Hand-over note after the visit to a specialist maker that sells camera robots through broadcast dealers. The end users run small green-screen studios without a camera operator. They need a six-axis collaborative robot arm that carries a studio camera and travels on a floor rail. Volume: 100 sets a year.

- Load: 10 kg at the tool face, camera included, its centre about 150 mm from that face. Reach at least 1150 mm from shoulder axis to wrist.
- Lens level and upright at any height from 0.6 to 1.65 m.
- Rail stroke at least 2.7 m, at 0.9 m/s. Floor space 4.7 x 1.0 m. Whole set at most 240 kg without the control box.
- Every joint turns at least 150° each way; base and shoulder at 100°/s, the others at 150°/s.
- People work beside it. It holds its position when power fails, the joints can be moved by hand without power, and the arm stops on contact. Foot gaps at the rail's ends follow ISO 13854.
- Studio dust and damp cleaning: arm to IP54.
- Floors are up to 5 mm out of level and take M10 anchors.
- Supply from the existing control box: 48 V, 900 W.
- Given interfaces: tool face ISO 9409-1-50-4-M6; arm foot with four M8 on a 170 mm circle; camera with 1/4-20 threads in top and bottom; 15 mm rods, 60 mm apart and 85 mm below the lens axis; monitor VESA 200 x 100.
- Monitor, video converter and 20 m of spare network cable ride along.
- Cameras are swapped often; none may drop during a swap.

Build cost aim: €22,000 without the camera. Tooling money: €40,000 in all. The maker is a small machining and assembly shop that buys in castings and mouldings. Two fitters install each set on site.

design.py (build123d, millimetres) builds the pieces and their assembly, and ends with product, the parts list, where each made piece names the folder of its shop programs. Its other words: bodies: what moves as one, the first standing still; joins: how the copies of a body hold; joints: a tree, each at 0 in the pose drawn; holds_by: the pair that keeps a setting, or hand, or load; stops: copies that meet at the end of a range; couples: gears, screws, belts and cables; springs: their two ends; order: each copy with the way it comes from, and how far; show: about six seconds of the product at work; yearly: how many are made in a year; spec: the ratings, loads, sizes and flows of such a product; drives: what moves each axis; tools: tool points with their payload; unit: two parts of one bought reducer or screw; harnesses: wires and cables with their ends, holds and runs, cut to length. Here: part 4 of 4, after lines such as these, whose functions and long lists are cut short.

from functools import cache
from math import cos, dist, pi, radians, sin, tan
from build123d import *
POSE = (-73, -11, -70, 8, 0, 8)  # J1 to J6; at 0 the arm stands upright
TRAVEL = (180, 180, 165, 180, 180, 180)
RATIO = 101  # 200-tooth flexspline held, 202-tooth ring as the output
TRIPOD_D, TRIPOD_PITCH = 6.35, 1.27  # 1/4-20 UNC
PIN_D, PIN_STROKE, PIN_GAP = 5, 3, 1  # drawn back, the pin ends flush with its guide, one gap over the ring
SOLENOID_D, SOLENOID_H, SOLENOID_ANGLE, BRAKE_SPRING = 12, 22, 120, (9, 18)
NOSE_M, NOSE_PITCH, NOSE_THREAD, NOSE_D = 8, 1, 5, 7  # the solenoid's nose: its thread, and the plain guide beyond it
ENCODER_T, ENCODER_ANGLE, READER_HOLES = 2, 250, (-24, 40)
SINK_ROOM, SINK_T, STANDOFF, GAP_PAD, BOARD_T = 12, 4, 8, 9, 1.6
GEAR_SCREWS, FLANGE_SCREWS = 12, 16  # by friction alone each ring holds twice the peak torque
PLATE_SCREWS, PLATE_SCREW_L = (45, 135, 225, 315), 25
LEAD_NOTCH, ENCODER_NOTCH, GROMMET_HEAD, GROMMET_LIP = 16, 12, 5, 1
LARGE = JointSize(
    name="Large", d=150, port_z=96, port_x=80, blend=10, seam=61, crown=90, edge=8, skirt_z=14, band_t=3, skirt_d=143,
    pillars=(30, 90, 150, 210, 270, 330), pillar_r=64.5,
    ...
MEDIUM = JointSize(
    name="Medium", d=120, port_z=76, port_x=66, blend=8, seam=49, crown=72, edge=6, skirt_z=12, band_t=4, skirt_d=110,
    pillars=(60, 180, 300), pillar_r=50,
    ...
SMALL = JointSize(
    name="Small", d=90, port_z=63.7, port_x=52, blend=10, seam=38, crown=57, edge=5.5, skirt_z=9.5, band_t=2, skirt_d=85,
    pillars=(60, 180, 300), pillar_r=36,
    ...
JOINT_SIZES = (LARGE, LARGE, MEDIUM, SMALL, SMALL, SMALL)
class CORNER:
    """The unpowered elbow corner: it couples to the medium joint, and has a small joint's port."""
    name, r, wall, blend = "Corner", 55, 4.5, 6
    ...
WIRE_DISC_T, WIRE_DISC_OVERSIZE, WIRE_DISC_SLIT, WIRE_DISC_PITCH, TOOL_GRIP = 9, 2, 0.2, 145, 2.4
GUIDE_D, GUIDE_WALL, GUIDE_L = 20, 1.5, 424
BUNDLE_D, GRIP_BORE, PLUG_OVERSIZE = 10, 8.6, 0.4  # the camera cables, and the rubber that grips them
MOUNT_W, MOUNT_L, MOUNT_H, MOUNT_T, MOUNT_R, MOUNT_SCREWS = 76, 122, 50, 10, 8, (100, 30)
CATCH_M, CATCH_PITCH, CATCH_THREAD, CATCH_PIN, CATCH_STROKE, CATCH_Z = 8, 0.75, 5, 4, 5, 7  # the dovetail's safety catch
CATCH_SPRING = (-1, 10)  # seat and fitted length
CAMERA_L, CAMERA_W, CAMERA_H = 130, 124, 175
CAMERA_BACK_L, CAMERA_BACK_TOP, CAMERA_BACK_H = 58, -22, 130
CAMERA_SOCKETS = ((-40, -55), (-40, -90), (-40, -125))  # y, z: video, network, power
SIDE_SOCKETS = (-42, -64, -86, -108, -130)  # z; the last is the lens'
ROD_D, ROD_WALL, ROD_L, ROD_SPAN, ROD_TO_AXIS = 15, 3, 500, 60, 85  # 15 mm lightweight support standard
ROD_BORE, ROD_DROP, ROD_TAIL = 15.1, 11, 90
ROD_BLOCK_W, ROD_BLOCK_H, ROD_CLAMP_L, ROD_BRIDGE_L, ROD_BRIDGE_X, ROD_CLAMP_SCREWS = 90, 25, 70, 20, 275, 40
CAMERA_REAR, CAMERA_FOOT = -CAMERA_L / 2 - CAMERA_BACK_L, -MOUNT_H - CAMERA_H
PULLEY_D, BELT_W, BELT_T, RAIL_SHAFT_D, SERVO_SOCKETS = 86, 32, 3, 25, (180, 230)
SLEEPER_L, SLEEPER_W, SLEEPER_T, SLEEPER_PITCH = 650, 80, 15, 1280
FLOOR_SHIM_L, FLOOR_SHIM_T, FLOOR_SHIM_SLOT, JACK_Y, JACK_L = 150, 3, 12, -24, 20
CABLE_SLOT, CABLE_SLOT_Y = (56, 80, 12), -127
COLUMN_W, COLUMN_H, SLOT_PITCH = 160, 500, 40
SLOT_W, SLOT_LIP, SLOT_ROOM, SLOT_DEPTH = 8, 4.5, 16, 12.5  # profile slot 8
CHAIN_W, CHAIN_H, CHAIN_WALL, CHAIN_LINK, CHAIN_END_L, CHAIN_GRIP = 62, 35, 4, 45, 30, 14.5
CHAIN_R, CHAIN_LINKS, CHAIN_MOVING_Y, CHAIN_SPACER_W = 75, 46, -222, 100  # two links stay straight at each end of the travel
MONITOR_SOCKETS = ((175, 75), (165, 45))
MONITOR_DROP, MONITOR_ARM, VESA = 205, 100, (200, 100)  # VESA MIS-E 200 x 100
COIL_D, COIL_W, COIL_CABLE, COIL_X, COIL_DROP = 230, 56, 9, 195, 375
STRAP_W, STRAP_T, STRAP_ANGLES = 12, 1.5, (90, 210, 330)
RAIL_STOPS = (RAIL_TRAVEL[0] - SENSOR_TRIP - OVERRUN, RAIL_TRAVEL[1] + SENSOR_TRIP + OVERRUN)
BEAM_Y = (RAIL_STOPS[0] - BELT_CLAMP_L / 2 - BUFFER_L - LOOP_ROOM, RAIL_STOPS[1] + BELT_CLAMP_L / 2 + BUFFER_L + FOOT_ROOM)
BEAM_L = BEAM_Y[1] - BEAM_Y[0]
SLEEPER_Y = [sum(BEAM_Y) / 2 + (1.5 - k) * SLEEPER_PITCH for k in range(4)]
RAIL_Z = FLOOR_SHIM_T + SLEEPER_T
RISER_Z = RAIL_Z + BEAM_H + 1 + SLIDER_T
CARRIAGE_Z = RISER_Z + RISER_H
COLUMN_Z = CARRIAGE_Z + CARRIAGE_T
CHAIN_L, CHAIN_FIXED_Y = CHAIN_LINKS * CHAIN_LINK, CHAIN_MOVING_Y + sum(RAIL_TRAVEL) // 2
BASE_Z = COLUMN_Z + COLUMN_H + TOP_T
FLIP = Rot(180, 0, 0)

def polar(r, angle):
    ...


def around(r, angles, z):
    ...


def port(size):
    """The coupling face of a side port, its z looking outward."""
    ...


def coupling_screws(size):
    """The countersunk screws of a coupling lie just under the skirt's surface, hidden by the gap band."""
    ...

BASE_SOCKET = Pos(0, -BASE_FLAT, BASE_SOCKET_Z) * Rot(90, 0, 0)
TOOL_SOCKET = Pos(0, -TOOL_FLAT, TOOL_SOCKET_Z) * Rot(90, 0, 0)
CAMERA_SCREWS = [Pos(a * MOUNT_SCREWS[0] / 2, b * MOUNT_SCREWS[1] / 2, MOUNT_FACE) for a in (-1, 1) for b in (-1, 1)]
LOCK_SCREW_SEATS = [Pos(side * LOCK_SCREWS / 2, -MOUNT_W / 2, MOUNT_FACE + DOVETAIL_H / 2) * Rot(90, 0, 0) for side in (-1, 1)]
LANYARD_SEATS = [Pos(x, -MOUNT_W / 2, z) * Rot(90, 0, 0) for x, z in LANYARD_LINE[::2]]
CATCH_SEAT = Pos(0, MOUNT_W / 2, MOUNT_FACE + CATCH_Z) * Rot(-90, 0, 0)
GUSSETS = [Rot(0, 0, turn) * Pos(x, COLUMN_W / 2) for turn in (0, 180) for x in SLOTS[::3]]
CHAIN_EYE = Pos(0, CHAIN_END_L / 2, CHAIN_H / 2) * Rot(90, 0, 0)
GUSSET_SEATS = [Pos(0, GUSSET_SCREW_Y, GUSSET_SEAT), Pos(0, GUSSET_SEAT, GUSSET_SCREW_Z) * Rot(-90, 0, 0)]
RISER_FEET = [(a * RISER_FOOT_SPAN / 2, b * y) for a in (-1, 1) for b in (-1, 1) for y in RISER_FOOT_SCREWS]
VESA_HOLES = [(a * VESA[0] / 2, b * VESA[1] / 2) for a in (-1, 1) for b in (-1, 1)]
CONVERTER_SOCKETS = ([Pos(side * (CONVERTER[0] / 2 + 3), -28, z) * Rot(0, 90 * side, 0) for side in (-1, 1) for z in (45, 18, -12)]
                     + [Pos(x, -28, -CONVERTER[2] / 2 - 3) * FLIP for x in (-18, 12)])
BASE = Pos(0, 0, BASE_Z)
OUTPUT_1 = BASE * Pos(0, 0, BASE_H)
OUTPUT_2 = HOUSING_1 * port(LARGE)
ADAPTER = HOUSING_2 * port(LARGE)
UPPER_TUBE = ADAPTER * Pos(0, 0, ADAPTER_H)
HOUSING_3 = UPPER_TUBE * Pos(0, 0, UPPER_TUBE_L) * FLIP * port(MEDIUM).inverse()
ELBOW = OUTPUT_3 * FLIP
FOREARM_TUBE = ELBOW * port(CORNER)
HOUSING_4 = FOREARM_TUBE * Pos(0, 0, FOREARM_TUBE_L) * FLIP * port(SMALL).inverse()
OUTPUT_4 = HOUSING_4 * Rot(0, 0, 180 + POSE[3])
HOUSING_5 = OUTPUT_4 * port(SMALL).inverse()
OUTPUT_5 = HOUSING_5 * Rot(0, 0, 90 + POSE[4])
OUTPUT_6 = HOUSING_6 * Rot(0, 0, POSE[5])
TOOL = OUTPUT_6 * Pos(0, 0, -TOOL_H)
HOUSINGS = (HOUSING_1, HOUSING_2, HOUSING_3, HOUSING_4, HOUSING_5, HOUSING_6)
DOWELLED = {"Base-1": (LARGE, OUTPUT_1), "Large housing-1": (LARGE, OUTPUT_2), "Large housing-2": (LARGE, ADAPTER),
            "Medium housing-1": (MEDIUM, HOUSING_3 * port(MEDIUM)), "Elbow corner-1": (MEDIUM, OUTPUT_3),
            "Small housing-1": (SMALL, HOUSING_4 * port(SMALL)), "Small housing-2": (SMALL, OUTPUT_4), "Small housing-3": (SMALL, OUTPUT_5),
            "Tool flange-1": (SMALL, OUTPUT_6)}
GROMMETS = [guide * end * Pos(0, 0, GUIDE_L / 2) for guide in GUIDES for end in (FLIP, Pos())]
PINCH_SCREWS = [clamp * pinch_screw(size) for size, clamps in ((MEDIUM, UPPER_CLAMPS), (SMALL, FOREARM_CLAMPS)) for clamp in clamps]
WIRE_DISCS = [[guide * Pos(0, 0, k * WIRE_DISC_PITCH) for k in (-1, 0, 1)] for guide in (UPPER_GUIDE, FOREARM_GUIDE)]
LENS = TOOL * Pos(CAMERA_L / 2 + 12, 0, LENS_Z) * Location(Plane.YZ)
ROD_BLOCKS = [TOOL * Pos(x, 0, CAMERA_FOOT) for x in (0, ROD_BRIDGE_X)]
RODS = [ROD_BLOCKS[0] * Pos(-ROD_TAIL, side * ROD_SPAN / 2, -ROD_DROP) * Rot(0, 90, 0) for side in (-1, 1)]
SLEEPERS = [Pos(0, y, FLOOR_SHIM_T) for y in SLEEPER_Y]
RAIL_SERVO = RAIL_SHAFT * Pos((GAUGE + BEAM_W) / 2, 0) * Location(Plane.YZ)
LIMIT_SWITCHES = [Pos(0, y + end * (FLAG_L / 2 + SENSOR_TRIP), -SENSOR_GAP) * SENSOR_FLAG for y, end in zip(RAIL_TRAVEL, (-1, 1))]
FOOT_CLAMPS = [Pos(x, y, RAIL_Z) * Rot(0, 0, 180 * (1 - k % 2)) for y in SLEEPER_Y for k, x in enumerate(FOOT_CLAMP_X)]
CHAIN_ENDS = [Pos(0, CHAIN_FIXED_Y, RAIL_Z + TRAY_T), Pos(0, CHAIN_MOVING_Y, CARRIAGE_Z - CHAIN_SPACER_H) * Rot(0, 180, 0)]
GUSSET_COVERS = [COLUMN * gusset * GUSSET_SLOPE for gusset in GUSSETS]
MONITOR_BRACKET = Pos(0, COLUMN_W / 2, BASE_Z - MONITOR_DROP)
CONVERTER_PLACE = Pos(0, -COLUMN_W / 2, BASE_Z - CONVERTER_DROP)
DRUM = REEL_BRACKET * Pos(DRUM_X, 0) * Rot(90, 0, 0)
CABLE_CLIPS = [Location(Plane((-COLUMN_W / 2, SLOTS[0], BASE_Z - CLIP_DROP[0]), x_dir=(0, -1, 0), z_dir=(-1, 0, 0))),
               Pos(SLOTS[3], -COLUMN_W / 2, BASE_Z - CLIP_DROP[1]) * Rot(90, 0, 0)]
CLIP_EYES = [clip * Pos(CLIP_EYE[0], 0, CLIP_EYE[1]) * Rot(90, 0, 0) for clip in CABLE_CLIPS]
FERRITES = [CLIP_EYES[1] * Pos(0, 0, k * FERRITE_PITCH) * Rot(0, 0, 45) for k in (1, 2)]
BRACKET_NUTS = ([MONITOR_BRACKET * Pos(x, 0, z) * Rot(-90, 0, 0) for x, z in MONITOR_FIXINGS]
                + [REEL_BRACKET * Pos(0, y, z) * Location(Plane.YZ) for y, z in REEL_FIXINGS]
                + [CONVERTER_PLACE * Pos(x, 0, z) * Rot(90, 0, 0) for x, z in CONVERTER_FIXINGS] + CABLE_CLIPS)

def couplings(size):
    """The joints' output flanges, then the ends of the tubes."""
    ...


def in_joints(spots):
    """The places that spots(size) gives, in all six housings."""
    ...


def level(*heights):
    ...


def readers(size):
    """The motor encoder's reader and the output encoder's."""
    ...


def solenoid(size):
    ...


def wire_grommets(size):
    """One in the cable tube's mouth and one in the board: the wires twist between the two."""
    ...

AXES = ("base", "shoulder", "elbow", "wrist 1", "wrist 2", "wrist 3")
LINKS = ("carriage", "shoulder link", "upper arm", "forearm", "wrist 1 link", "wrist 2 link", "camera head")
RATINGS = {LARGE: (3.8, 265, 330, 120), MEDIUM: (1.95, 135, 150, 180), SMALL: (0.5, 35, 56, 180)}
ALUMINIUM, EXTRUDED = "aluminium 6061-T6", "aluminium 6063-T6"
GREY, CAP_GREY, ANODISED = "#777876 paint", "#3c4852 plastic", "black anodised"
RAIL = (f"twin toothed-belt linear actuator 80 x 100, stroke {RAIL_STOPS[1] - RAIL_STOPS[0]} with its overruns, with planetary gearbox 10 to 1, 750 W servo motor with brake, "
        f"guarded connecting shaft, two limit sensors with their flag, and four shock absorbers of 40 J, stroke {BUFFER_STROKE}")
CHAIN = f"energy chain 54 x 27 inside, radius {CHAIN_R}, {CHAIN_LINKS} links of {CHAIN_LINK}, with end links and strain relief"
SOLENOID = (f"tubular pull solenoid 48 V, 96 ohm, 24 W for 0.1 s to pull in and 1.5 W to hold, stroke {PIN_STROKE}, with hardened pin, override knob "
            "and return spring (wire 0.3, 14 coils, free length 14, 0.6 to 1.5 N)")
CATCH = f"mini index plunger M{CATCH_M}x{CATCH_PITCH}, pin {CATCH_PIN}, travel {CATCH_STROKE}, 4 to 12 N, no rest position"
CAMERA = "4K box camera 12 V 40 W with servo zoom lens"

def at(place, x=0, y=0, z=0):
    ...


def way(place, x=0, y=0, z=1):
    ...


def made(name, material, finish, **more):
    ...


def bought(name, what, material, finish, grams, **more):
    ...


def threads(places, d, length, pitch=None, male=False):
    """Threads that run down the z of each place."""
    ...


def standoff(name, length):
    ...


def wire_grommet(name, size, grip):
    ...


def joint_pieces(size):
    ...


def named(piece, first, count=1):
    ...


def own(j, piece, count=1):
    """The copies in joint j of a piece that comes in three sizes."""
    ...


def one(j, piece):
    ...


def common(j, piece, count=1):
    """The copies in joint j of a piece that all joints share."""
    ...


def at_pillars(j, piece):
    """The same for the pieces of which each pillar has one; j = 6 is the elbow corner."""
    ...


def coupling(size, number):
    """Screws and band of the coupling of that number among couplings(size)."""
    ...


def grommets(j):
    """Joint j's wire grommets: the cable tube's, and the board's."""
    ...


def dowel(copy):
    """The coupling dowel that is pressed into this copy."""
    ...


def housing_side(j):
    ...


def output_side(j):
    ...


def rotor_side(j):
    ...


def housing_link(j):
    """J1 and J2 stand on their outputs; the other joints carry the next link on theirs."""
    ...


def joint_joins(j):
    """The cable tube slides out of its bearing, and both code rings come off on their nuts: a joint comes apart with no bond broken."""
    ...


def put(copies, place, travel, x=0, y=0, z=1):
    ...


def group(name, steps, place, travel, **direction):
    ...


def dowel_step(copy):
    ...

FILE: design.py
def joint_steps(j):
    """A joint is built on the bench: gear and motor, the wave generator, then brake and heat sink, output flange, output encoder and board."""
    size, name, rear, front = JOINT_SIZES[j], AXES[j], HOUSINGS[j], HOUSINGS[j] * FLIP
    far = size.port_z + size.crown
    bearings = [list(pair) for pair in zip(own(j, "shaft bearing inner", 2), own(j, "shaft bearing outer", 2))]
    (lower, upper), screws = own(j, "encoder reader", 2), common(j, "Reader screw", 4)
    discs, linings = own(j, "clutch disc", 2), own(j, "brake lining", 2)
    return [
        {"put": own(j, "housing")},
        dowel_step(one(j, "housing")),
        put(own(j, "stator") + own(j, "windings"), rear, far),
        put(own(j, "flexspline") + own(j, "circular spline"), front, far),
        put(own(j, "gear screw", GEAR_SCREWS), front, far),
        *group(f"{name} rotor", [{"put": own(j, "motor shaft")}, put(own(j, "rotor"), rear, far), put(bearings[0], front, far), put(bearings[1], rear, far)], rear, far),
        *[put(one(j, piece), rear, far) for piece in ("wave washer", "motor plate")],
        # The wave generator enters the flexspline at its toothed end. The press's fixture holds the motor plate down and backs the shaft's rear end,
        # so that no bearing takes the force
        *[put(one(j, piece), front, far) for piece in ("shaft spacer", "wave generator", "shaft seal")],
        *[put(copy, rear, far) for copy in (discs[0], linings[0], one(j, "brake ring"), linings[1], discs[1], one(j, "clutch spring"))],
        *group(f"{name} brake nut", [{"put": own(j, "brake nut")}, put(own(j, "motor encoder ring"), rear, 10)], rear, far),
        # The motor's code ring is gauged over the motor plate, and its reader goes onto the heat sink with the shim that suits it
        *group(f"{name} heat sink", [{"put": own(j, "heat sink")}, put(own(j, "tube bearing inner") + own(j, "tube bearing outer"), rear, 20),
                                     put(one(j, "motor reader shim"), front, 30), put(lower, front, 30), put(screws[:2], front, 30),
                                     put(common(j, "Brake solenoid") + common(j, "Brake pin") + common(j, "Brake spring"), rear, 30)], rear, far),
        put(common(j, "Plate screw", 4), rear, far),
        *group(f"{name} flange", [{"put": own(j, "cable tube")}, *[put(one(j, piece), rear, far) for piece in ("wear sleeve", "output flange", "slide ring", "output seal")]],
               front, far),
        put(own(j, "flange screw", FLANGE_SCREWS), front, far),
        *group(f"{name} tube nut", [{"put": own(j, "tube nut")}, put(own(j, "output encoder ring"), rear, 10)], rear, far),
        # The code ring's height over the heat sink is gauged; the shim that suits it, and then the reader, slide in under it
        *[{"put": [copy], "path": [way(rear, *polar(6, ENCODER_ANGLE), 0), way(rear, z=far)]} for copy in (one(j, "reader shim"), upper)],
        put(screws[2:], rear, far),
        put(own(j, "gap pad"), rear, far),
        put(at_pillars(j, "Board standoff"), rear, far),
        put(own(j, "drive board"), rear, far),
        put(own(j, "pillar", len(size.pillars)), rear, far),
        put(own(j, "gasket"), rear, 70),
        *[put(grommet, side, far) for grommet, side in zip(grommets(j), (front, rear))],
    ]


def coupling_steps(size, number):
    *screws, band = coupling(size, number)
    face = couplings(size)[number - 1]
    # The band is a closed ring: it is slipped on before the coupling is shut, and then stretched over the screws
    return [put(screw, face * place, size.screw_l + 2) for screw, place in zip(screws, coupling_screws(size))] + [{"put": [band], "in_place": "opened"}]


def cap_steps(j, cap, place):
    return [put(cap, place, 70), put(at_pillars(j, "Cap screw"), place, 20)]


def tube_steps(link, number, place):
    """An arm tube with its wire discs and its cable guide."""
    steps = [{"put": [f"{link} tube-1"]}, put(named(f"{link} wire disc", 1, 3), place, GUIDE_L), put(f"{link} guide clamp-1", place, 60, z=-1),
             put(f"{link} guide clamp-2", place, 60), put(f"Guide tube-{number}", place, GUIDE_L + 20)]
    for k in (2 * number - 1, 2 * number):
        steps += [put(f"Guide grommet-{k}", GROMMETS[k - 1], 15), put(f"Pinch screw-{k}", PINCH_SCREWS[k - 1], 30), put(f"Pinch nut-{k}", PINCH_SCREWS[k - 1], 15, z=-1)]
    return steps


def beam_screws(beam):
    """The foot clamp screws of the left (0) or the right beam (1)."""
    return [screw for k in range(len(SLEEPERS)) for screw in named("Foot clamp screw", 4 * k + 2 * beam + 1, 2)]


FLOOR = Pos()
ORDER = [
    {"put": named("Sleeper", 1, 4)},
    put(named("Datum dowel", 1, 8) + named("Jack screw", 1, 8), FLOOR, 40),
    put(named("Floor shim", 1, 8), FLOOR, 100, y=1, z=0),
    put(named("Rail beam", 1, 2) + named("Rail head", 1, 4) + named("Rail belt", 1, 2) + named("Rail slider", 1, 2) + named("Rail idler", 1, 2)
        + named("Rail buffer", 1, 4) + named("Limit sensor", 1, 2) + named("Axle cover", 1, 2)
        + ["Sensor flag-1", "Rail drive shaft-1", "Shaft guard-1", "Rail servo-1"], FLOOR, 50),
    *[put(named("Foot clamp", 1, 16)[k::2], FOOT_CLAMPS[k], 15, x=1, z=0) for k in (0, 1)],

    put(beam_screws(0), FLOOR, 150),  # against its dowels; the right beam still floats
    put(["Chain tray-1", "Chain tray-3"], FLOOR, 150),
    *group("tray", [{"put": ["Chain tray-2"]}, put(["Energy chain-1", *named("Chain end", 1, 2)], FLOOR, 80), put(named("Chain screw", 1, 2), FLOOR, 80), put(named("Chain nut", 1, 2), FLOOR, 20, z=-1)], FLOOR, 150),
    put(named("Tray screw", 1, 12), FLOOR, 80),
    put(named("Riser", 1, 2), FLOOR, 50),
    put(named("Riser screw", 1, 2 * len(RISER_FEET)), FLOOR, 120),
    put("Chain spacer-1", FLOOR, 30),
    *group("column", [{"put": ["Column-1"]}, put(named("Slot nut", 1, 16), FLOOR, COLUMN_H), put("Carriage plate-1", FLOOR, 30, z=-1),
                      put(named("Column screw", 1, 4), FLOOR, 50, z=-1)], FLOOR, 60),
    put(named("Spacer washer", 1, 2), FLOOR, 20),
    put(named("Spacer screw", 1, 2), FLOOR, 80),
    put(named("Spacer nut", 1, 2), FLOOR, 50, z=-1),
    put(named("Carriage screw", 1, 6), FLOOR, 40),
    put(beam_screws(1), FLOOR, 150),  # the carriage is run along and sets the gauge: each pair is tightened with the slider next to it
    *[put(named("Gusset", 1 + k, 2), GUSSETS[k], 200, y=1, z=0) for k in (0, 2)],
    *[put(f"Gusset screw-{2 * k + n + 1}", gusset * seat, 60) for k, gusset in enumerate(GUSSETS) for n, seat in enumerate(GUSSET_SEATS)],
    *[put(copies, cover, 20) for k, cover in enumerate(GUSSET_COVERS) for copies in (f"Gusset cover-{k + 1}", named("Cover screw", 2 * k + 1, 2))],
    put("Top plate-1", FLOOR, 30),
    put(named("Top plate screw", 1, 8) + named("Base dowel", 1, 2), FLOOR, 50),
    put("Monitor bracket-1", BRACKET_NUTS[0], 30),
    put(named("Bracket screw", 1, 4), BRACKET_NUTS[0], 120),
    put("Monitor-1", BRACKET_NUTS[0], 30),
    put(named("Monitor screw", 1, 4), BRACKET_NUTS[0], 20, z=-1),
    *group("reel", [{"put": ["Reel bracket-1"]}, put("Drum-1", DRUM, 20), put(named("Drum screw", 1, 2), DRUM, 30, z=-1)], BRACKET_NUTS[4], 30),
    put(named("Bracket screw", 5, 4), BRACKET_NUTS[4], 30),
    {"put": ["Cable coil-1"], "in_place": "wound"},
    {"put": named("Coil strap", 1, 3), "in_place": "tied"},
    put("Converter-1", BRACKET_NUTS[8], 100),
    put(named("Bracket screw", 9, 2), BRACKET_NUTS[8], 70),
    *[put(copy, clip, 30) for k, clip in enumerate(CABLE_CLIPS, 1) for copy in (f"Cable clip-{k}", f"Bracket screw-{10 + k}")],
    put("Base-1", FLOOR, 30),
    dowel_step("Base-1"),
    put(named("Base washer", 1, 4), FLOOR, 70),
    put(named("Base bolt", 1, 4), FLOOR, 70),
    put("Base socket-1", BASE_SOCKET, 30),
    put(named("Base socket screw", 1, 2), BASE_SOCKET, 30),
    *group("base joint", joint_steps(0), OUTPUT_1, 40), *coupling_steps(LARGE, 1),
    *group("shoulder joint", joint_steps(1), OUTPUT_2, 40), *coupling_steps(LARGE, 2),
    put("Tube adapter-1", ADAPTER, 40), *coupling_steps(LARGE, 3),
    *group("upper tube", tube_steps("Upper", 1, UPPER_TUBE), UPPER_TUBE, 60), *coupling_steps(MEDIUM, 2),
    *group("elbow joint", joint_steps(2), UPPER_TUBE, 40), *coupling_steps(MEDIUM, 3),
    *group("corner", [{"put": ["Elbow corner-1"]}, dowel_step("Elbow corner-1"), put("Corner gasket-1", ELBOW, 70)], ELBOW, 40), *coupling_steps(MEDIUM, 1),
    put(named("Corner pillar", 1, 3), ELBOW, 60),
    *group("forearm tube", tube_steps("Forearm", 2, FOREARM_TUBE), FOREARM_TUBE, 60), *coupling_steps(SMALL, 4),
    *group("wrist 1 joint", joint_steps(3), FOREARM_TUBE, 40), *coupling_steps(SMALL, 5),
    *group("wrist 2 joint", joint_steps(4), OUTPUT_4, 40, z=-1), *coupling_steps(SMALL, 1),
    *group("wrist 3 joint", joint_steps(5), OUTPUT_5, 40, z=-1), *coupling_steps(SMALL, 2),
    *group("tool flange", [{"put": ["Tool flange-1"]}, dowel_step("Tool flange-1"), put("Tool socket-1", OUTPUT_6 * TOOL_SOCKET, 20), put("Tool board-1", OUTPUT_6, 40),
                           put(named("Tool board screw", 1, 2), OUTPUT_6, 40)], OUTPUT_6, 40, z=-1), *coupling_steps(SMALL, 3),
    *[step for j in range(6) for step in cap_steps(j, one(j, "cap"), HOUSINGS[j])],
    *cap_steps(6, "Corner cap-1", ELBOW),
    put("Base plug-1", BASE_SOCKET, 30),
    *group("mount", [{"put": ["Camera mount-1"]}, put("Tool dowel-1", TOOL, 20)], TOOL, 20, z=-1),
    put(named("Mount screw", 1, 4), TOOL, 70, z=-1),
    {"group": "camera", "steps": [
        {"put": ["Camera-1", "Zoom lens-1", "Front glass-1"]}, put("Camera plate-1", TOOL, 40), put(named("Camera screw", 1, 4), TOOL, 40),
        put("Rod clamp-1", TOOL, 20, z=-1), put(named("Camera screw", 5, 2), TOOL, 40, z=-1),
        *group("bridge", [{"put": ["Lens support-1"]}, put("Support nut-1", TOOL, 40, z=-1), put("Rod bridge-1", TOOL, 40, z=-1)], TOOL, 50, z=-1),
        put(named("Rod", 1, 2), TOOL, ROD_L, x=1, z=0), put(named("Rod screw", 1, 4), TOOL, 20, z=-1),
        *[put(named("Rod plug", 1, 4)[k::2], RODS[0], 15, z=2 * k - 1) for k in (0, 1)]]},
    put("@camera", TOOL, 110, x=-1, z=0),
    # Drawn in its last shape, the lanyard can only follow here: its halves are screwed on beforehand, and hooked together before the camera slides in
    put("Camera lanyard-1", TOOL * LANYARD_SEATS[0], 30),
    put(named("Lanyard screw", 1, 2), TOOL * LANYARD_SEATS[0], 30),
    put(["Catch body-1", "Catch pin-1", "Catch spring-1"], TOOL * CATCH_SEAT, 20),  # it stays in: at a camera change the plate's ramp pushes its pin back
    put(named("Lock screw", 1, 2), TOOL * LOCK_SCREW_SEATS[0], 30),
    {"put": named("Ferrite", 1, 2), "in_place": "opened"},
]

# ---------------------------------------------------------------- wiring
# 48 V, 19 A: from the control box through the base plug, then from board to board.
# The stop button's two channels first have arm and rail slowed to a stand (stop category 1); within 0.5 s the box's contactors then cut the 48 V,
# both safe-torque-off inputs of the rail's drive, and the 24 V of the rail's brake.
# The box also holds the mains fuse, this line's electronic 19 A breaker and the braking resistor; the cable's screen earths the arm through the plug's hood.
# Usual work takes 350 W. At rated torque and top speed a large joint draws 16.7 A, the elbow 12.9 and a wrist 3.3; the controller plans the arm's moves within 17 A, as the converter may take 1.8.
# Each pole has two wires and two contacts: AWG16 on JST VH (19 A) to the elbow; behind its 10 A fuse, AWG20 on Nano-Fit (10.7 A) to the wrists.
# The tool has a socket of its own, behind a 1 A fuse, and AWG26 (2.5 A).
# Each drive board makes 12 V (0.5 A; gate drivers), 5 V (encoders) and 3.3 V (two processors, RS-485 bus).
# Motor: three half bridges, socket J3; 15, 12 or 3.2 A all day and 19, 13.5 or 5.2 A at the peak. Encoders: J4 and J5, each on the SPI of its own processor.
# Brake: J6, on 48 V behind a slow 0.25 A fuse and two switches in series. The motor backs the ring's tooth off the pin; the coil then takes 0.5 A for 0.1 s,
# and holds on a quarter duty, 0.13 A. When the box's telegrams end, the 48 V sag or the thermistor at the bridges runs hot, the drive brakes its motor
# and drops the pin under 300 rpm; only when the encoders or the processors disagree does either processor block the bridges and drop it at once.
# Camera and monitor: 12 V, video and network from the converter, which has its own 48 V lead and a fibre through the energy chain.
# Rail servo (4.5 A, brake, encoder) and limit sensors: cables of their own to the rail's drive in the control box, which runs on the mains.
LINK_NETS, TOOL_LINK_NETS, BRAKE_NETS = ("+48V", "+48V", "GND", "GND", "BUS_A", "BUS_B"), ("+48V", "GND", "BUS_A", "BUS_B"), ("+48V_BRAKE", "BRAKE")
TOOL_NETS, TOOL_HEADER, TOOL_LINK = ("AI0", "AI1", "DI0", "DI1", "+12V", "DO1", "DO0", "GND"), (0, -13), (0, 17)
KEYED = "by the lead's length and a label"
# The links from the base out: amps, the power wires' gauge, and the mm2 of the bus pair's cores
LINK_WIRES = ((19, 16, 0.34), (19, 16, 0.34), (19, 16, 0.34), (10, 20, 0.14), (6.9, 20, 0.14), (3.6, 20, 0.14), (0.3, 26, 0.08))
PAIR_D = {0.34: 2.1, 0.14: 1.5, 0.08: 1.3}  # two thin-wall PTFE cores with no jacket; a joint's half turn changes their lay of 20 by under a tenth
MOTOR_LEADS = {LARGE: ("AWG14", 15), MEDIUM: ("AWG16", 12), SMALL: ("AWG22", 3.2)}  # and amps in each
# Free lengths: the links from hold to hold; then motor, motor encoder, output encoder and brake of each size
LINK_LENGTHS = ((70, 170, 60), (130, 170, 60), (240, 149, 149, 199), (55, 140, 190, 149, 149, 165), (40, 115, 80), (40, 115, 80), (50, 115, 75))
LEAD_LENGTHS = {LARGE: (135, 75, 68, 30), MEDIUM: (105, 65, 50, 32), SMALL: (84, 55, 38, 30)}


def board_sockets(size):
    """Radius and angle of J1 to J6 on a drive board; only the small one has J7."""
    rim = size.plate_r
    return {"tube": (size.encoder_d / 2 + 8.5, 185), "port": {LARGE: (52, 310), MEDIUM: (41, 325), SMALL: (27, 322)}[size],
            "motor": {LARGE: (53, 45), MEDIUM: (44, 37), SMALL: (30.5, 38)}[size],
            "motor encoder": (rim - 10, ENCODER_ANGLE + (22 if size is not LARGE else 11)), "output encoder": (rim - 10, ENCODER_ANGLE - 22),
            "brake": (size.pin_r + 10.5, {LARGE: 142, MEDIUM: 150, SMALL: 162}[size]), "tool": (rim - 9, 143)}


def encoder_nets(name):
    return "+5V", "GND", *(f"{line}_{name.split()[0].upper()}" for line in ("SCK", "MISO", "MOSI", "CS"))


def socket(j, name):
    return {"board": one(j, "drive board"), "ref": f"J{list(board_sockets(JOINT_SIZES[j])).index(name) + 1}", "keyed": KEYED}


def arch(j, name, start, height):
    """From a spot on the board, over to a socket."""
    size = JOINT_SIZES[j]
    end = polar(*board_sockets(size)[name])
    return [at(HOUSINGS[j], *start, size.parts_z + height / 3), at(HOUSINGS[j], (start[0] + end[0]) / 2, (start[1] + end[1]) / 2, size.parts_z + height)]


def side_loop(j, name, start, height):
    """From a spot on the board round to the broad side of a plug, so that its wires bend side by side under the cap."""
    size = JOINT_SIZES[j]
    (x, y), reach = polar(*board_sockets(size)[name]), size.d / 9
    spots = ((*start, 0.35), (x - reach / 2, y / 3, 0.6), (x - reach, 0.9 * y, 0.8), (x - reach / 2, y, 1))
    return [at(HOUSINGS[j], u, v, size.parts_z + share * height) for u, v, share in spots]


def grip(copy, place):
    return {"by": copy, "at": at(place), "along": way(place)}


def through_tube(j):
    """From the grommet in the cable tube's mouth, by the one in the board, to its socket."""
    size = JOINT_SIZES[j]
    holds = [grip(copy, HOUSINGS[j] * place * Pos(0, 0, GROMMET_HEAD - 2)) for copy, place in zip(grommets(j), wire_grommets(size))]
    return holds + arch(j, "tool" if j == 5 else "tube", (0, 0), min(size.pillar + 1, 28))[1:]


def through_discs(link, places):
    return [grip(f"{link} wire disc-{k}", place) for k, place in enumerate(places, 1)]


def through_port(j):
    """From the side port up the lead notch to its socket."""
    size = JOINT_SIZES[j]
    spot = (size.plate_r - 3, -4)
    over_board = arch(j, "port", spot, size.pillar + 1) if size is SMALL else side_loop(j, "port", spot, min(size.pillar - 1, 28))
    return [at(HOUSINGS[j], *spot, size.sink_z - 4), *over_board]


def harness(name, after, a, b, length, points, wires):
    return {"name": name, "after": after, "ends": {"a": a, "b": b}, "runs": [["a", length, *points, "b"]],
            "wires": [[net, f"a.{pin}", f"b.{pin}", kind, amps] for pin, (net, kind, amps) in enumerate(wires, 1)]}


def joint_harnesses(j):
    size, place = JOINT_SIZES[j], HOUSINGS[j]
    lengths, (gauge, amps) = LEAD_LENGTHS[size], MOTOR_LEADS[size]
    after = own(j, "pillar", len(size.pillars))[0]
    leads = {"on": one(j, "windings"), "by": "lead", "at": at(place, size.lead_r, 0, size.stack_z + size.stack + size.winding), "out": way(place, 0.5, 0, 0.87), "row": way(place, 0, 1, 0)}
    colours = {"U": "yellow", "V": "blue", "W": "brown"}
    yield harness(f"{AXES[j]} motor", one(j, "windings"), leads, socket(j, "motor") | {"after": after}, lengths[0],
                  [at(place, size.lead_r + 6, 0, size.brake_z + 2), *side_loop(j, "motor", (size.plate_r - 7, 2.5), size.pillar)],
                  [(net, f"{gauge} PTFE {colour}", amps) for net, colour in colours.items()])
    for k, (name, reader) in enumerate(zip(("motor encoder", "output encoder"), readers(size))):
        spot = polar(size.plate_r - (1.8, 5.5)[k], ENCODER_ANGLE + (2, -2)[k])
        plug = {"on": own(j, "encoder reader", 2)[k], "by": "JST SH 6", "at": at(place * reader, size.encoder_d / 2 + 9.6, 0, BOARD_T + 1.45),
                "out": way(place * reader, 1, 0, 0), "row": way(place * reader, 0, 1, 0), "after": common(j, "Reader screw", 4)[2 * k], "keyed": KEYED}
        yield harness(f"{AXES[j]} {name}", after, plug, socket(j, name), lengths[1 + k], arch(j, name, spot, 13),
                      [(net, f"AWG30 silicone {colour}", 0.05) for net, colour in zip(encoder_nets(name), ("red", "black", "yellow", "green", "blue", "white"))])
    side = place * solenoid(size)[0] * Rot(0, 0, 195) * Pos(SOLENOID_D / 2, 0, SOLENOID_H - 2)
    coil = {"on": common(j, "Brake solenoid")[0], "by": "lead", "at": at(side), "out": way(side, 0.6, 0, 0.8), "row": way(side, 0, 1, 0)}
    yield harness(f"{AXES[j]} brake", after, coil, socket(j, "brake"), lengths[3], [],
                  [(net, f"AWG28 silicone {colour}", 0.13) for net, colour in zip(BRAKE_NETS, ("red", "black"))])


def link_harnesses():
    """From each board to the next, with latched plugs: loose fine-stranded power wires, and a twisted pair for the bus."""
    inlet = BASE * BASE_SOCKET
    base = {"on": "Base socket-1", "by": "solder", "at": at(inlet, z=-12), "out": way(inlet, z=-1), "row": way(inlet, 1, 0, 0), "pitch": 3.3, "after": "Base socket-1"}
    tool = {"board": "Tool board-1", "ref": "J1", "after": "Tool board screw-1"}
    upper, forearm = through_discs("Upper", WIRE_DISCS[0]), [at(ELBOW, 8, 0, CORNER.port_z - 10), at(FOREARM_TUBE), *through_discs("Forearm", WIRE_DISCS[1])]
    # The two long links lie in their slit discs when these go into the open tubes. Their crimped contacts are fed on into the joints, and get their housings at the boards
    in_tubes = {"elbow joint": "Upper", "wrist 1 joint": "Forearm"}
    service_loop = [at(OUTPUT_6, *spot) for spot in ((-12, -3, -7), (-25, 2, -3), (-20, 18, 2), (-8, 20, 6))]
    ways = (("base joint", base, socket(0, "tube"), through_tube(0)),
            ("shoulder joint", socket(0, "port"), socket(1, "tube"), through_port(0)[::-1] + through_tube(1)),
            ("elbow joint", socket(1, "port"), socket(2, "port"), [*through_port(1)[::-1], at(ADAPTER), *upper, at(HOUSING_3 * port(MEDIUM)), *through_port(2)]),
            ("wrist 1 joint", socket(2, "tube"), socket(3, "port"), [*through_tube(2)[::-1], *forearm, at(HOUSING_4 * port(SMALL)), *through_port(3)]),
            ("wrist 2 joint", socket(3, "tube"), socket(4, "port"), through_tube(3)[::-1] + through_port(4)),
            ("wrist 3 joint", socket(4, "tube"), socket(5, "port"), through_tube(4)[::-1] + through_port(5)),
            ("tool flange", socket(5, "tool"), tool, through_tube(5)[::-1] + service_loop))
    colours = {"+48V": "red", "GND": "black", "BUS_A": "white", "BUS_B": "green"}
    for (name, a, b, stations), (first, *lengths), (amps, power, bus) in zip(ways, LINK_LENGTHS, LINK_WIRES):
        nets, points, holds = TOOL_LINK_NETS if b is tool else LINK_NETS, [], {}
        for station in stations:
            if "by" in station:
                holds[station["by"]] = station
            points += [station["by"], lengths[len(holds) - 1]] if "by" in station else [station]
        names = {"+48V": "+48V_FUSED>+48V"} if name in ("wrist 1 joint", "tool flange") else {}
        wires = [(names.get(net, net), f"AWG{power} silicone {colours[net]}", amps / nets.count(net)) for net in nets if "BUS" not in net]
        pair = {"kind": f"2x{bus} twisted pair, PTFE torsion robot cores", "d": PAIR_D[bus], "from": "a", "to": "b",
                "cores": [[net, str(pin), str(pin), colours[net], 0.05] for pin, net in enumerate(nets, 1) if "BUS" in net]}
        after = f"@{name}"
        if name in in_tubes:
            a, b = (end | {"after": step, "fitted_in_place": True} for end, step in ((a, f"@{in_tubes[name].lower()} tube"), (b, after)))
            after = f"{in_tubes[name]} wire disc-1"
        yield harness(f"link to {name}", after, a, b, first, points, wires) | {"holds": holds, "cables": [pair]}


def plug(copy, kind, place):
    return {"on": copy, "by": kind, "at": at(place), "out": way(place), "row": way(place, 0, 1, 0)}


def leaves(x, y, z):
    """A cable goes on to the control box from the nearer end of the rail."""
    return {"by": "open", "at": [x, y, z], "out": [0, -1 if y > 0 else 1, 0]}


def cable(kind, d, start, end, amps):
    return {"kind": kind, "d": d, "from": start, "to": end, "amps": amps}


CONVERTER_PLUGS = [plug("Converter-1", kind, CONVERTER_PLACE * place) for kind, place in zip(("BNC", "RJ45", "barrel", "BNC", "barrel", "RJ45", "LC", "XLR"), CONVERTER_SOCKETS)]
CAMERA_PLUGS = [plug("Camera-1", kind, TOOL * Pos(CAMERA_REAR - 4, y, z) * Rot(0, -90, 0)) for kind, (y, z) in zip(("BNC", "RJ45", "barrel"), CAMERA_SOCKETS)]
CAMERA_CABLES = {"video": ("flexible mini coax", 3.1, 0), "network": ("slim flexible Cat6", 3.8, 0), "power": ("2x0.75 robot cable", 5.4, 3.4)}
CLIP_GRIPS = [grip(f"Cable clip-{k}", eye) for k, eye in enumerate(CLIP_EYES, 1)]
CAMERA_HARNESS = {
    "name": "camera",
    "ends": {f"{name} {side}": end | {"fitted_in_place": side == "out"} for side, ends in (("out", CONVERTER_PLUGS), ("in", CAMERA_PLUGS)) for name, end in zip(CAMERA_CABLES, ends)},
    "holds": {"column": CLIP_GRIPS[0], **{f"guide {k}": grip(f"Guide grommet-{k}", place * Pos(0, 0, -3)) for k, place in enumerate(GROMMETS, 1)},
              "rod": {"tie": "Rod-1", "at": at(ROD_BLOCKS[0], 15 - ROD_TAIL, -ROD_SPAN / 2, -ROD_DROP - (ROD_D + BUNDLE_D) / 2 - 0.5), "along": way(TOOL, -1, 0, 0)}},
    "runs": [*[[f"{name} out", length, "column"] for name, length in zip(CAMERA_CABLES, (200, 170, 145))],
             {"cover": "braid", "via": [
                 "column", 1180, [-115, -60, COLUMN_Z + 30], [-190, 30, COLUMN_Z + 80], [-160, 0, COLUMN_Z + 330], [-100, -75, BASE_Z + 20],
                 "guide 1", GUIDE_L - 5, "guide 2", 385, at(HOUSING_3, -55, -65, 15), "guide 3", GUIDE_L - 5, "guide 4",
                 1200, at(HOUSING_5, 0, -56, 75), at(TOOL, -10, 62, 75), at(TOOL, -200, 80, -100), at(TOOL, -270, 50, -330), at(TOOL, -130, 0, -440),
                 at(TOOL, -10, -30, -330), "rod"]},
             *[["rod", length, f"{name} in"] for name, length in zip(CAMERA_CABLES, (420, 330, 215))]],
    "cables": [cable(kind, d, f"{name} out", f"{name} in", amps) for name, (kind, d, amps) in CAMERA_CABLES.items()],
}
FEED_CABLES = {"arm": ("4x1.5 + 2x0.25 screened chain cable, grey", 9, LINK_WIRES[0][0] / 2), "fibre": ("fibre", 3, 0), "converter": ("2x0.75 chain cable", 5.4, 1.8)}
FEED_HARNESS = {
    "name": "feed",
    "after": "Base plug-1",
    "ends": {"arm": {"on": "Base socket-1", "drawn": "Base plug-1", "by": "heavy-duty", "at": at(BASE * BASE_SOCKET, 28, 0, 36), "out": [1, 0, 0]},
             "fibre": CONVERTER_PLUGS[6], "converter": CONVERTER_PLUGS[7], "box": leaves(0, SLEEPER_Y[0], RAIL_Z + 10)},
    "holds": {"column": CLIP_GRIPS[1], "fork": {"at": [0, CABLE_SLOT_Y + 17, COLUMN_Z + 50], "along": [0, 0, -1]},
              **{name: grip(f"Chain end-{k}", end * CHAIN_EYE) for k, (name, end) in enumerate(zip(("fixed", "moving"), CHAIN_ENDS), 1)}},
    "runs": [["arm", 150, "column", 415, *map(at, FERRITES), [86, -94, COLUMN_Z + 240], "fork"], ["fibre", 155, "fork"], ["converter", 132, "fork"],
             ["fork", 162, [0, CABLE_SLOT_Y, CARRIAGE_Z], "moving"],
             {"via": ["moving", CHAIN_L + 2 * CHAIN_END_L, "fixed"], "chain": True},
             ["fixed", SLEEPER_Y[0] - CHAIN_FIXED_Y - 12, "box"]],
    "cables": [cable(kind, d, "box", name, amps) for name, (kind, d, amps) in FEED_CABLES.items()],
}


def lead(name, start, end, length, points, kind, d, amps):
    return {"name": name, "ends": {"a": start, "b": end}, "runs": [["a", length, *points, "b"]], "cables": [cable(kind, d, "a", "b", amps)]}


def stand_leads():
    for k, (name, kind, length) in enumerate((("video", "BNC", 315), ("power", "barrel", 315))):
        inlet = MONITOR_BRACKET * Pos(MONITOR_SOCKETS[k][0], MONITOR_ARM, MONITOR_SOCKETS[k][1]) * Rot(90, 0, 0)
        yield lead(f"monitor {name}", CONVERTER_PLUGS[3 + k], plug("Monitor-1", kind, inlet), length, [], *CAMERA_CABLES[name])
    tail = {"on": "Cable coil-1", "by": "lead", "at": at(DRUM, *polar((COIL_D - COIL_CABLE) / 2 - 2, 45), COIL_W - 1), "out": way(DRUM, -0.6, 0.6, 0.5)}
    yield lead("reel", tail, CONVERTER_PLUGS[5], 205, [], "flexible Cat6, blue", COIL_CABLE, 0)
    for z, (name, kind, d, amps, length) in zip(SERVO_SOCKETS, (("motor", "4x0.75 + 2x0.5 screened servo cable", 9, 4.5, 460), ("encoder", "8x0.14 screened cable", 6, 0.2, 430))):
        outlet = RAIL_SERVO * Pos(0, 56, z) * Rot(-90, 0, 0)
        yield lead(f"rail {name}", plug("Rail servo-1", "M23" if amps > 1 else "M17", outlet), leaves(outlet.position.X, BEAM_Y[0] - 350, d / 2 + 1), length, [], kind, d, amps)
    for k, (place, end) in enumerate(zip(LIMIT_SWITCHES, (-1, 1))):
        x, y = -SLEEPER_L / 2 - 15, place.position.Y
        yield lead(f"limit sensor {k + 1}", plug(f"Limit sensor-{k + 1}", "M8", place * Pos(12, 0, -13) * Rot(0, 90, 0)), leaves(x, BEAM_Y[k] + 350 * end, 3),
                   round(abs(BEAM_Y[k] - y)) + 430, [[x - 5, y + 70 * end, 30], [x, y + 200 * end, 3]], "3x0.14 sensor cable", 3.5, 0.02)


OUTLET = OUTPUT_6 * TOOL_SOCKET
HARNESSES = [
    *[lead for j in range(6) for lead in joint_harnesses(j)],
    *link_harnesses(), CAMERA_HARNESS, FEED_HARNESS, *stand_leads(),
    lead("lens", plug("Zoom lens-1", "lead", LENS * Pos(-52, -63, 50) * Rot(90, 0, 0)),
         plug("Camera-1", "push-pull", TOOL * Pos(CAMERA_REAR + CAMERA_BACK_L / 2, -CAMERA_W / 2 - 4, SIDE_SOCKETS[-1]) * Rot(90, 0, 0)),
         500, [at(TOOL, 50, -90, -340), at(TOOL, -70, -140, -230)], "12x0.08 lens cable", 4.5, 0.5),
    harness("tool socket", "Tool board screw-1", {"on": "Tool socket-1", "by": "lead", "at": at(OUTLET, z=-7), "out": way(OUTLET, z=-1), "row": way(OUTLET, 1, 0, 0), "pitch": 0.8},
            {"board": "Tool board-1", "ref": "J2", "fitted_in_place": True}, 30, [at(OUTPUT_6, 0, -19, 1)],
            [(net, f"AWG30 silicone {colour}", 0.5) for net, colour in zip(TOOL_NETS, ("white", "brown", "green", "yellow", "grey", "pink", "blue", "red"))]),
]

product = {
    "name": "Studio camera robot: six-axis collaborative arm on a floor rail",
    "yearly": 100,
    "pieces": {
        **joint_pieces(LARGE), **joint_pieces(MEDIUM), **joint_pieces(SMALL),
        **made("Base", ALUMINIUM, "aluminium"),
        **made("Tube adapter", ALUMINIUM, "aluminium"),
        **made("Upper tube", EXTRUDED, "aluminium"),
        **made("Forearm tube", EXTRUDED, "aluminium"),
        **made("Upper wire disc", "foam", "grey rubber"),
        **made("Forearm wire disc", "foam", "grey rubber"),
        **made("Elbow corner", "aluminium A356", GREY),
        **made("Corner gasket", "foam", "grey rubber"),
        **made("Corner cap", "PP", CAP_GREY),
        **made("Tool flange", ALUMINIUM, "aluminium"),
        **made("Tool board", "FR4", "green"),
        **made("Upper guide clamp", "PA12", "black plastic"),
        **made("Forearm guide clamp", "PA12", "black plastic"),
        **made("Guide tube", "PVC", "black plastic"),
        **made("Camera mount", ALUMINIUM, ANODISED),
        **made("Camera plate", ALUMINIUM, ANODISED),
        **made("Rod clamp", ALUMINIUM, ANODISED),
        **made("Rod bridge", ALUMINIUM, ANODISED),
        **made("Rod", ALUMINIUM, ANODISED),
        **made("Top plate", ALUMINIUM, "aluminium"),
        **made("Column", EXTRUDED, "aluminium"),
        **made("Gusset", ALUMINIUM, "dark grey paint"),
        **made("Gusset cover", "ABS", "black plastic"),
        **made("Carriage plate", ALUMINIUM, "aluminium"),
        **made("Riser", EXTRUDED, "aluminium"),
        **made("Sleeper", ALUMINIUM, "aluminium"),
        **made("Floor shim", "stainless steel 304", "steel"),
        **made("Foot clamp", EXTRUDED, "aluminium"),
        **made("Chain spacer", ALUMINIUM, "aluminium"),
        **made("Chain tray", "steel DC01", "black paint"),
        **made("Monitor bracket", "steel DC01", "black paint"),
        **made("Reel bracket", "steel DC01", "light grey paint"),
        **made("Drum", "acetal (POM)", "black plastic"),
        **made("Large motor reader shim", "stainless steel 304", "steel"),
        **made("Medium motor reader shim", "stainless steel 304", "steel"),
        **made("Small motor reader shim", "stainless steel 304", "steel"),
        **bought("Rail beam", RAIL, "aluminium", "aluminium", round(8.8 * BEAM_L)),
        **bought("Rail head", RAIL, "aluminium", "aluminium", 1500),
        **bought("Rail belt", RAIL, "polyurethane with steel cords", "dark grey plastic", round(0.3 * BEAM_L)),
        **bought("Rail slider", RAIL, "aluminium", "aluminium", 3200, threads=threads([Pos(x, y, RISER_Z - RAIL_Z) for x, y in RISER_FEET], 6, 15)),
        **bought("Rail idler", RAIL, "aluminium", "aluminium", 700),
        **bought("Rail drive shaft", RAIL, "steel", "steel", 3000),
        **bought("Shaft guard", RAIL, "aluminium", "aluminium", 200),
        **bought("Axle cover", RAIL, "aluminium", "aluminium", 125),
        **bought("Rail servo", RAIL, "aluminium", "black paint", 5500),
        **bought("Limit sensor", RAIL, "PBT", "yellow plastic", 30),
        **bought("Sensor flag", RAIL, "steel", "zinc steel", 95),
        **bought("Rail buffer", RAIL, "aluminium", "black paint", 380),
        **bought("Energy chain", CHAIN, "PA6-GF30", "black plastic", 33 * CHAIN_LINKS),
        **bought("Chain end", CHAIN, "PA6-GF30", "black plastic", 70),
        **bought("Monitor", "29 inch studio monitor 12 V 30 W, VESA 200 x 100", "ABS", "black plastic", 4500,
                 threads=threads([Pos(x, 0, z) * Rot(90, 0, 0) for x, z in VESA_HOLES], 4, 10)),
        **bought("Converter", "camera fibre converter, 48 V in, 12 V out, video and network", "aluminium", "black paint", 900),
        **bought("Cable clip", "cushioned P-clip 9 mm, for M6", "steel with rubber", "black rubber", 9),
        **bought("Guide grommet", f"split strain relief grommet for a {BUNDLE_D} mm bundle", "TPE", "black rubber", 3),
        **wire_grommet("Tool", SMALL, TOOL_GRIP),
        **bought("Coil strap", f"hook-and-loop cable strap {STRAP_W} x 250", "fabric", "black plastic", 2, flexible=True),
        **bought("Lens support", "thrust spindle M6 x 35 with a neoprene pad", "steel", "blackened steel", 11, threads=threads(level(-8), 6, 35, male=True)),
        **bought("Rod plug", "ribbed rubber plug for a 15 x 3 tube", "TPE", "black rubber", 1),
        **bought("Ferrite", "clip-on ferrite for a 9 mm cable", "ferrite in a PA6 case", "light grey plastic", 25),
        **bought("Cable coil", "coil of rugged network cable, 9 mm, 20 m", "PVC", "#2447a8 plastic", 1800),
        **bought("Camera", CAMERA, "magnesium", "#1c1f20 paint", 1700,
                 threads=threads([place * Pos(0, 0, -MOUNT_T) for place in CAMERA_SCREWS]
                                 + [place * FLIP for place in around(ROD_CLAMP_SCREWS / 2, (0, 180), CAMERA_FOOT)], TRIPOD_D, 9, TRIPOD_PITCH)),
        **bought("Zoom lens", CAMERA, "aluminium", "black paint", 1600),
        **bought("Front glass", CAMERA, "glass", "#30364f plastic", 90),
        **bought("Camera screw", "socket cap screw 1/4-20 x 5/8", "steel", "blackened steel", 7, threads=threads(level(0), TRIPOD_D, 16, TRIPOD_PITCH, male=True)),
        **bought("Base socket", "rectangular bulkhead socket, size 3A, 7 poles and earth, 10 A a contact", "zinc", "grey paint", 45),
        **bought("Base plug", "angled hood with plug insert, size 3A, 7 poles and earth, 10 A a contact", "zinc", "grey paint", 70),
        **bought("Tool socket", "circular connector M8 A, 8 pins, panel, 30 V, 1.5 A", "brass", "nickel", 6, threads=threads(level(0), 8, 7, 1, male=True)),
        **bought("Brake solenoid", SOLENOID, "steel", "zinc steel", 17, threads=threads(level(0), NOSE_M, NOSE_THREAD, NOSE_PITCH, male=True)),
        **bought("Brake pin", SOLENOID, "hardened steel", "steel", 6),
        **bought("Brake spring", SOLENOID, "spring steel", "steel", 0.1, flexible=True),
        **bought("Catch body", CATCH, "steel", "blackened steel", 6, threads=threads(level(0), CATCH_M, CATCH_THREAD, CATCH_PITCH, male=True)),
        **bought("Catch pin", CATCH, "stainless steel with a PA6 knob", "black plastic", 5),
        **bought("Catch spring", CATCH, "spring steel", "steel", 0.2, flexible=True),
        **bought("Camera lanyard", "polyamide safety lanyard 100 long, breaking load 5 kN, stretch at least 10 at 2.2 kN, in two halves with M4 eyelets and a locking snap hook",
                 "fabric", "black plastic", 30),
        **bought("Slot nut", "T-slot nut for profile, slot 8, M6, steel", "mild steel", "zinc steel", 13.8, threads=threads(level(1.2 - SLOT_LIP), 6, 7.6)),
        **standoff("Board standoff", STANDOFF),
        **standoff("Corner pillar", CORNER.pillar),
        # All screws but the caps', the covers', the jack screws and the two lock screws go in with thread-locker. In the joints and couplings M3, M4 and M5
        # are tightened to 1.3, 3 and 6 N m (2.2, 3.8 and 6 kN), under half of what strips their threads in the castings, which are heat treated to T6
        **{name: {"bought": standard} for name, standard in {
            "Foot clamp screw": "ISO4762 M8x35", "Tray screw": "ISO7380 M6x12", "Chain screw": "ISO4762 M6x16", "Chain nut": "ISO4032 M6",
            "Spacer screw": "ISO4762 M6x55", "Coupling dowel": "ISO2338 2x8", "Lock screw": "ISO4762 M4x20", "Lanyard screw": "ISO4762 M4x8", "Support nut": "ISO4032 M6",
            "Riser screw": "ISO4762 M6x25", "Carriage screw": "ISO4762 M8x25", "Column screw": "ISO4762 M8x35", "Gusset screw": "ISO4762 M6x30",
            "Bracket screw": "ISO4762 M6x14", "Top plate screw": "ISO4762 M8x30", "Monitor screw": "ISO4762 M4x10", "Drum screw": "ISO4762 M6x16",
            "Base dowel": "ISO2338 8x20", "Base bolt": "ISO4762 M8x30", "Base socket screw": "ISO4762 M3x10", "Plate screw": f"ISO4762 M3x{PLATE_SCREW_L}",
            "Reader screw": "ISO4762 M2x5", "Cap screw": "ISO7380 M3x8", "Tool board screw": "ISO4762 M3x6", "Pinch screw": "ISO4762 M5x25",
            "Pinch nut": "ISO4032 M5", "Tool dowel": "ISO2338 6x12", "Mount screw": "ISO4762 M6x16", "Rod screw": "ISO4026 M5x6",
            "Jack screw": f"ISO4026 M8x{JACK_L}", "Datum dowel": "ISO2338 8x20", "Cover screw": "ISO10642 M3x10", "Base washer": "ISO7089 M8",
            "Spacer washer": "ISO7089 M6", "Spacer nut": "ISO4032 M6"}.items()},
    },
    "bodies": {
        "rail": named("Sleeper", 1, 4),
        "carriage": [*named("Rail slider", 1, 2), *named("Riser", 1, 2), *named("Riser screw", 1, 2 * len(RISER_FEET)), "Carriage plate-1", *named("Carriage screw", 1, 6),
                     "Sensor flag-1", "Chain end-2", "Chain spacer-1", *named("Spacer screw", 1, 2), *named("Coil strap", 1, 3), dowel("Base-1"),
                     "Column-1", *named("Column screw", 1, 4), *named("Gusset", 1, 4), *named("Gusset screw", 1, 8),
                     *named("Gusset cover", 1, 4), *named("Cover screw", 1, 8), *named("Spacer washer", 1, 2), *named("Spacer nut", 1, 2), *named("Base washer", 1, 4),
                     *named("Slot nut", 1, 16), *named("Bracket screw", 1, 12), *named("Cable clip", 1, 2), *named("Ferrite", 1, 2),
                     "Top plate-1", *named("Top plate screw", 1, 8), "Monitor bracket-1", "Monitor-1",
                     *named("Monitor screw", 1, 4), "Converter-1", "Reel bracket-1", "Drum-1", *named("Drum screw", 1, 2), "Cable coil-1", "Base-1",
                     *named("Base dowel", 1, 2), *named("Base bolt", 1, 4), "Base socket-1", *named("Base socket screw", 1, 2), "Base plug-1", *output_side(0)],
        "shoulder link": housing_side(0) + output_side(1),
        "upper arm": [*housing_side(1), "Tube adapter-1", "Upper tube-1", *coupling(LARGE, 3), *coupling(MEDIUM, 2), *coupling(MEDIUM, 3), *housing_side(2),
                      *named("Upper guide clamp", 1, 2), "Guide tube-1", *named("Guide grommet", 1, 2), *named("Pinch screw", 1, 2), *named("Pinch nut", 1, 2),
                      *named("Upper wire disc", 1, 3)],
        "forearm": [*output_side(2), "Elbow corner-1", *named("Corner pillar", 1, 3), "Corner gasket-1", "Corner cap-1", *at_pillars(6, "Cap screw"),
                    "Forearm tube-1", *coupling(SMALL, 4), *coupling(SMALL, 5), *housing_side(3),
                    *named("Forearm guide clamp", 1, 2), "Guide tube-2", *named("Guide grommet", 3, 2), *named("Pinch screw", 3, 2), *named("Pinch nut", 3, 2),
                    *named("Forearm wire disc", 1, 3), dowel("Elbow corner-1")],
        "wrist 1 link": output_side(3) + housing_side(4),

        "wrist 2 link": output_side(4) + housing_side(5),
        "camera head": [*output_side(5), "Tool flange-1", "Tool socket-1", "Tool board-1", *named("Tool board screw", 1, 2), "Camera mount-1", "Tool dowel-1",
                        *named("Mount screw", 1, 4), "Camera-1", "Zoom lens-1", "Front glass-1", *named("Camera screw", 1, 6), "Rod clamp-1", "Rod bridge-1",
                        dowel("Tool flange-1"), "Camera plate-1", *named("Lock screw", 1, 2), "Camera lanyard-1", *named("Lanyard screw", 1, 2), "Catch body-1", "Catch spring-1", "Lens support-1", "Support nut-1",
                        *named("Rod", 1, 2), *named("Rod screw", 1, 4), *named("Rod plug", 1, 4)],
        "camera catch": ["Catch pin-1"],
        **{f"{axis} rotor": rotor_side(j) for j, axis in enumerate(AXES)},
        **{f"{axis} brake ring": own(j, "brake ring") for j, axis in enumerate(AXES)},
        **{f"{axis} brake pin": common(j, "Brake pin") for j, axis in enumerate(AXES)},
    },
    "joins": [
        *[join for j in range(6) for join in joint_joins(j)],
        *[[one(j, "band"), one(j, "output flange"), "press"] for j in range(6)],  # all bands hold by their own stretch
        ["Large band-3", "Tube adapter-1", "press"],
        *[[band, "Upper tube-1", "press"] for band in named("Medium band", 2, 2)],
        *[[band, "Forearm tube-1", "press"] for band in named("Small band", 4, 2)],
        *[[clamp, f"{link} tube-1", "clamp"] for link in ("Upper", "Forearm") for clamp in named(f"{link} guide clamp", 1, 2)],
        *[[f"Guide tube-{k}", clamp, "glue"] for k, link in ((1, "Upper"), (2, "Forearm")) for clamp in named(f"{link} guide clamp", 1, 2)],
        *[[f"Guide grommet-{k + 1}", f"Guide tube-{k // 2 + 1}", "press"] for k in range(4)],
        *[[f"Rod plug-{k + 1}", f"Rod-{k // 2 + 1}", "press"] for k in range(4)],
        *[[disc, f"{link} tube-1", "press"] for link in ("Upper", "Forearm") for disc in named(f"{link} wire disc", 1, 3)],
        # Structural epoxy on the long spigots carries the tubes' peak moments at 1.1 MPa; their screws secure it
        ["Upper tube-1", "Tube adapter-1", "glue"], ["Forearm tube-1", "Elbow corner-1", "glue"],
        *[[dowel(copy), copy, "press"] for copy in DOWELLED],
        *[[strap, "Cable coil-1", "tie"] for strap in named("Coil strap", 1, 3)],
        *[[pin, "Top plate-1", "press"] for pin in named("Base dowel", 1, 2)],
        *[[f"Datum dowel-{k + 1}", f"Sleeper-{k // 2 + 1}", "press"] for k in range(8)],
        *[[f"Sleeper-{k // 2 + 1}", f"Floor shim-{k + 1}", "rests"] for k in range(8)],
        ["Corner gasket-1", "Elbow corner-1", "glue"],
        ["Tool dowel-1", "Camera mount-1", "press"],
        ["Base plug-1", "Base socket-1", "press"],  # pushed on by hand and locked by the lever
    ],
    "joints": [
        {"name": "rail", "type": "slide", "on": "rail", "moves": "carriage", "at": [0, 0, RISER_Z], "axis": [0, 1, 0], "range": RAIL_STOPS},
        # Within these ranges the controller keeps the arm and the camera off the stand, the floor and each other
        *[{"name": axis, "type": "hinge", "on": LINKS[j], "moves": LINKS[j + 1], "at": at(HOUSINGS[j]), "axis": way(HOUSINGS[j]),
           "range": [-TRAVEL[j] - POSE[j], TRAVEL[j] - POSE[j]]} for j, axis in enumerate(AXES)],
        *[{"name": f"{axis} rotor", "type": "hinge", "on": housing_link(j), "moves": f"{axis} rotor", "at": at(HOUSINGS[j], z=JOINT_SIZES[j].stack_z),
           "axis": way(HOUSINGS[j])} for j, axis in enumerate(AXES)],
        *[{"name": f"{axis} clutch", "type": "hinge", "on": f"{axis} rotor", "moves": f"{axis} brake ring", "at": at(HOUSINGS[j], z=JOINT_SIZES[j].star_z),
           "axis": way(HOUSINGS[j]), "holds_by": [own(j, "brake lining", 2)[1], one(j, "brake ring")]} for j, axis in enumerate(AXES)],
        # Each solenoid holds its pin back at 0; without power the spring drops it between the brake ring's teeth, and the ring slips in its clutch until the rotor stands
        *[{"name": f"{axis} brake", "type": "slide", "on": housing_link(j), "moves": f"{axis} brake pin", "at": at(place), "axis": way(place),
           "range": [-PIN_STROKE, 0]} for j, (axis, place) in enumerate(zip(AXES, in_joints(solenoid)))],
        {"name": "camera catch", "type": "slide", "on": "camera head", "moves": "camera catch", "at": at(TOOL * CATCH_SEAT), "axis": way(TOOL * CATCH_SEAT),
         "range": [0, CATCH_STROKE]},
    ],
    "stops": [
        *[{"joint": "rail", "at": end, "between": ["Rail slider-1", f"Rail buffer-{k}"]} for k, end in enumerate(RAIL_STOPS, 1)],
        *[{"joint": f"{axis} brake", "at": end, "between": common(j, "Brake pin") + common(j, "Brake solenoid")} for j, axis in enumerate(AXES) for end in (0, -PIN_STROKE)],
        *[{"joint": "camera catch", "at": end, "between": ["Catch pin-1", "Catch body-1"]} for end in (0, CATCH_STROKE)],
    ],
    "couples": [{"follows": f"{axis} rotor", "drive": axis, "ratio": -RATIO if j < 2 else RATIO, "between": [one(j, "wave generator"), one(j, "circular spline")],
                 "unit": True} for j, axis in enumerate(AXES)],
    "springs": [
        *[{"copy": f"Brake spring-{j + 1}", "from": [housing_link(j), at(place, z=BRAKE_SPRING[1])], "to": [f"{AXES[j]} brake pin", at(place, z=BRAKE_SPRING[0])]}
          for j, place in enumerate(in_joints(solenoid))],
        {"copy": "Catch spring-1", "from": ["camera head", at(TOOL * CATCH_SEAT, z=sum(CATCH_SPRING))], "to": ["camera catch", at(TOOL * CATCH_SEAT, z=CATCH_SPRING[0])]},
    ],
    "drives": [
        # 2.4 N m x 10 x 0.9 on pulleys of 86 mm; 2220 rpm at the motor give 1 m/s
        {"joint": "rail", "by": ["Rail beam-2", "Rail slider-2"], "rated": 500, "peak": 1400, "speed": 1000, "brake": True},
        *[{"joint": axis, "by": [one(j, "stator"), one(j, "rotor")], "rated": RATINGS[size][1], "peak": RATINGS[size][2], "speed": RATINGS[size][3], "brake": True}
          for j, (axis, size) in enumerate(zip(AXES, JOINT_SIZES))],
    ],
    # The rated 10 kg include the 4.7 kg camera head, and then ask 245 N m of the shoulder and 110 of the elbow; here they come on top of it
    "tools": [{"on": "Tool flange-1", "at": at(TOOL), "payload_kg": 10}],
    "harnesses": HARNESSES,
    "order": ORDER,
    "show": [
        {"move": {"rail": 350, "base": 35, "shoulder": -25, "elbow": -20, "wrist 1": -45, "wrist 2": -10, "wrist 3": 70}, "seconds": 2},
        {"move": {"rail": -1250, "base": -45, "shoulder": 20, "elbow": -10, "wrist 1": 10, "wrist 2": 15, "wrist 3": 130}, "seconds": 2.5},
        {"move": {"rail": 0, "base": 0, "shoulder": 0, "elbow": 0, "wrist 1": 0, "wrist 2": 0, "wrist 3": 0}, "seconds": 2},
    ],
    "spec": {"grams": 195900, "volts": 48, "watts": 900, "mates": [["Tool flange-1", "PCD 50"], ["Base-1", "PCD 170"]]},
}
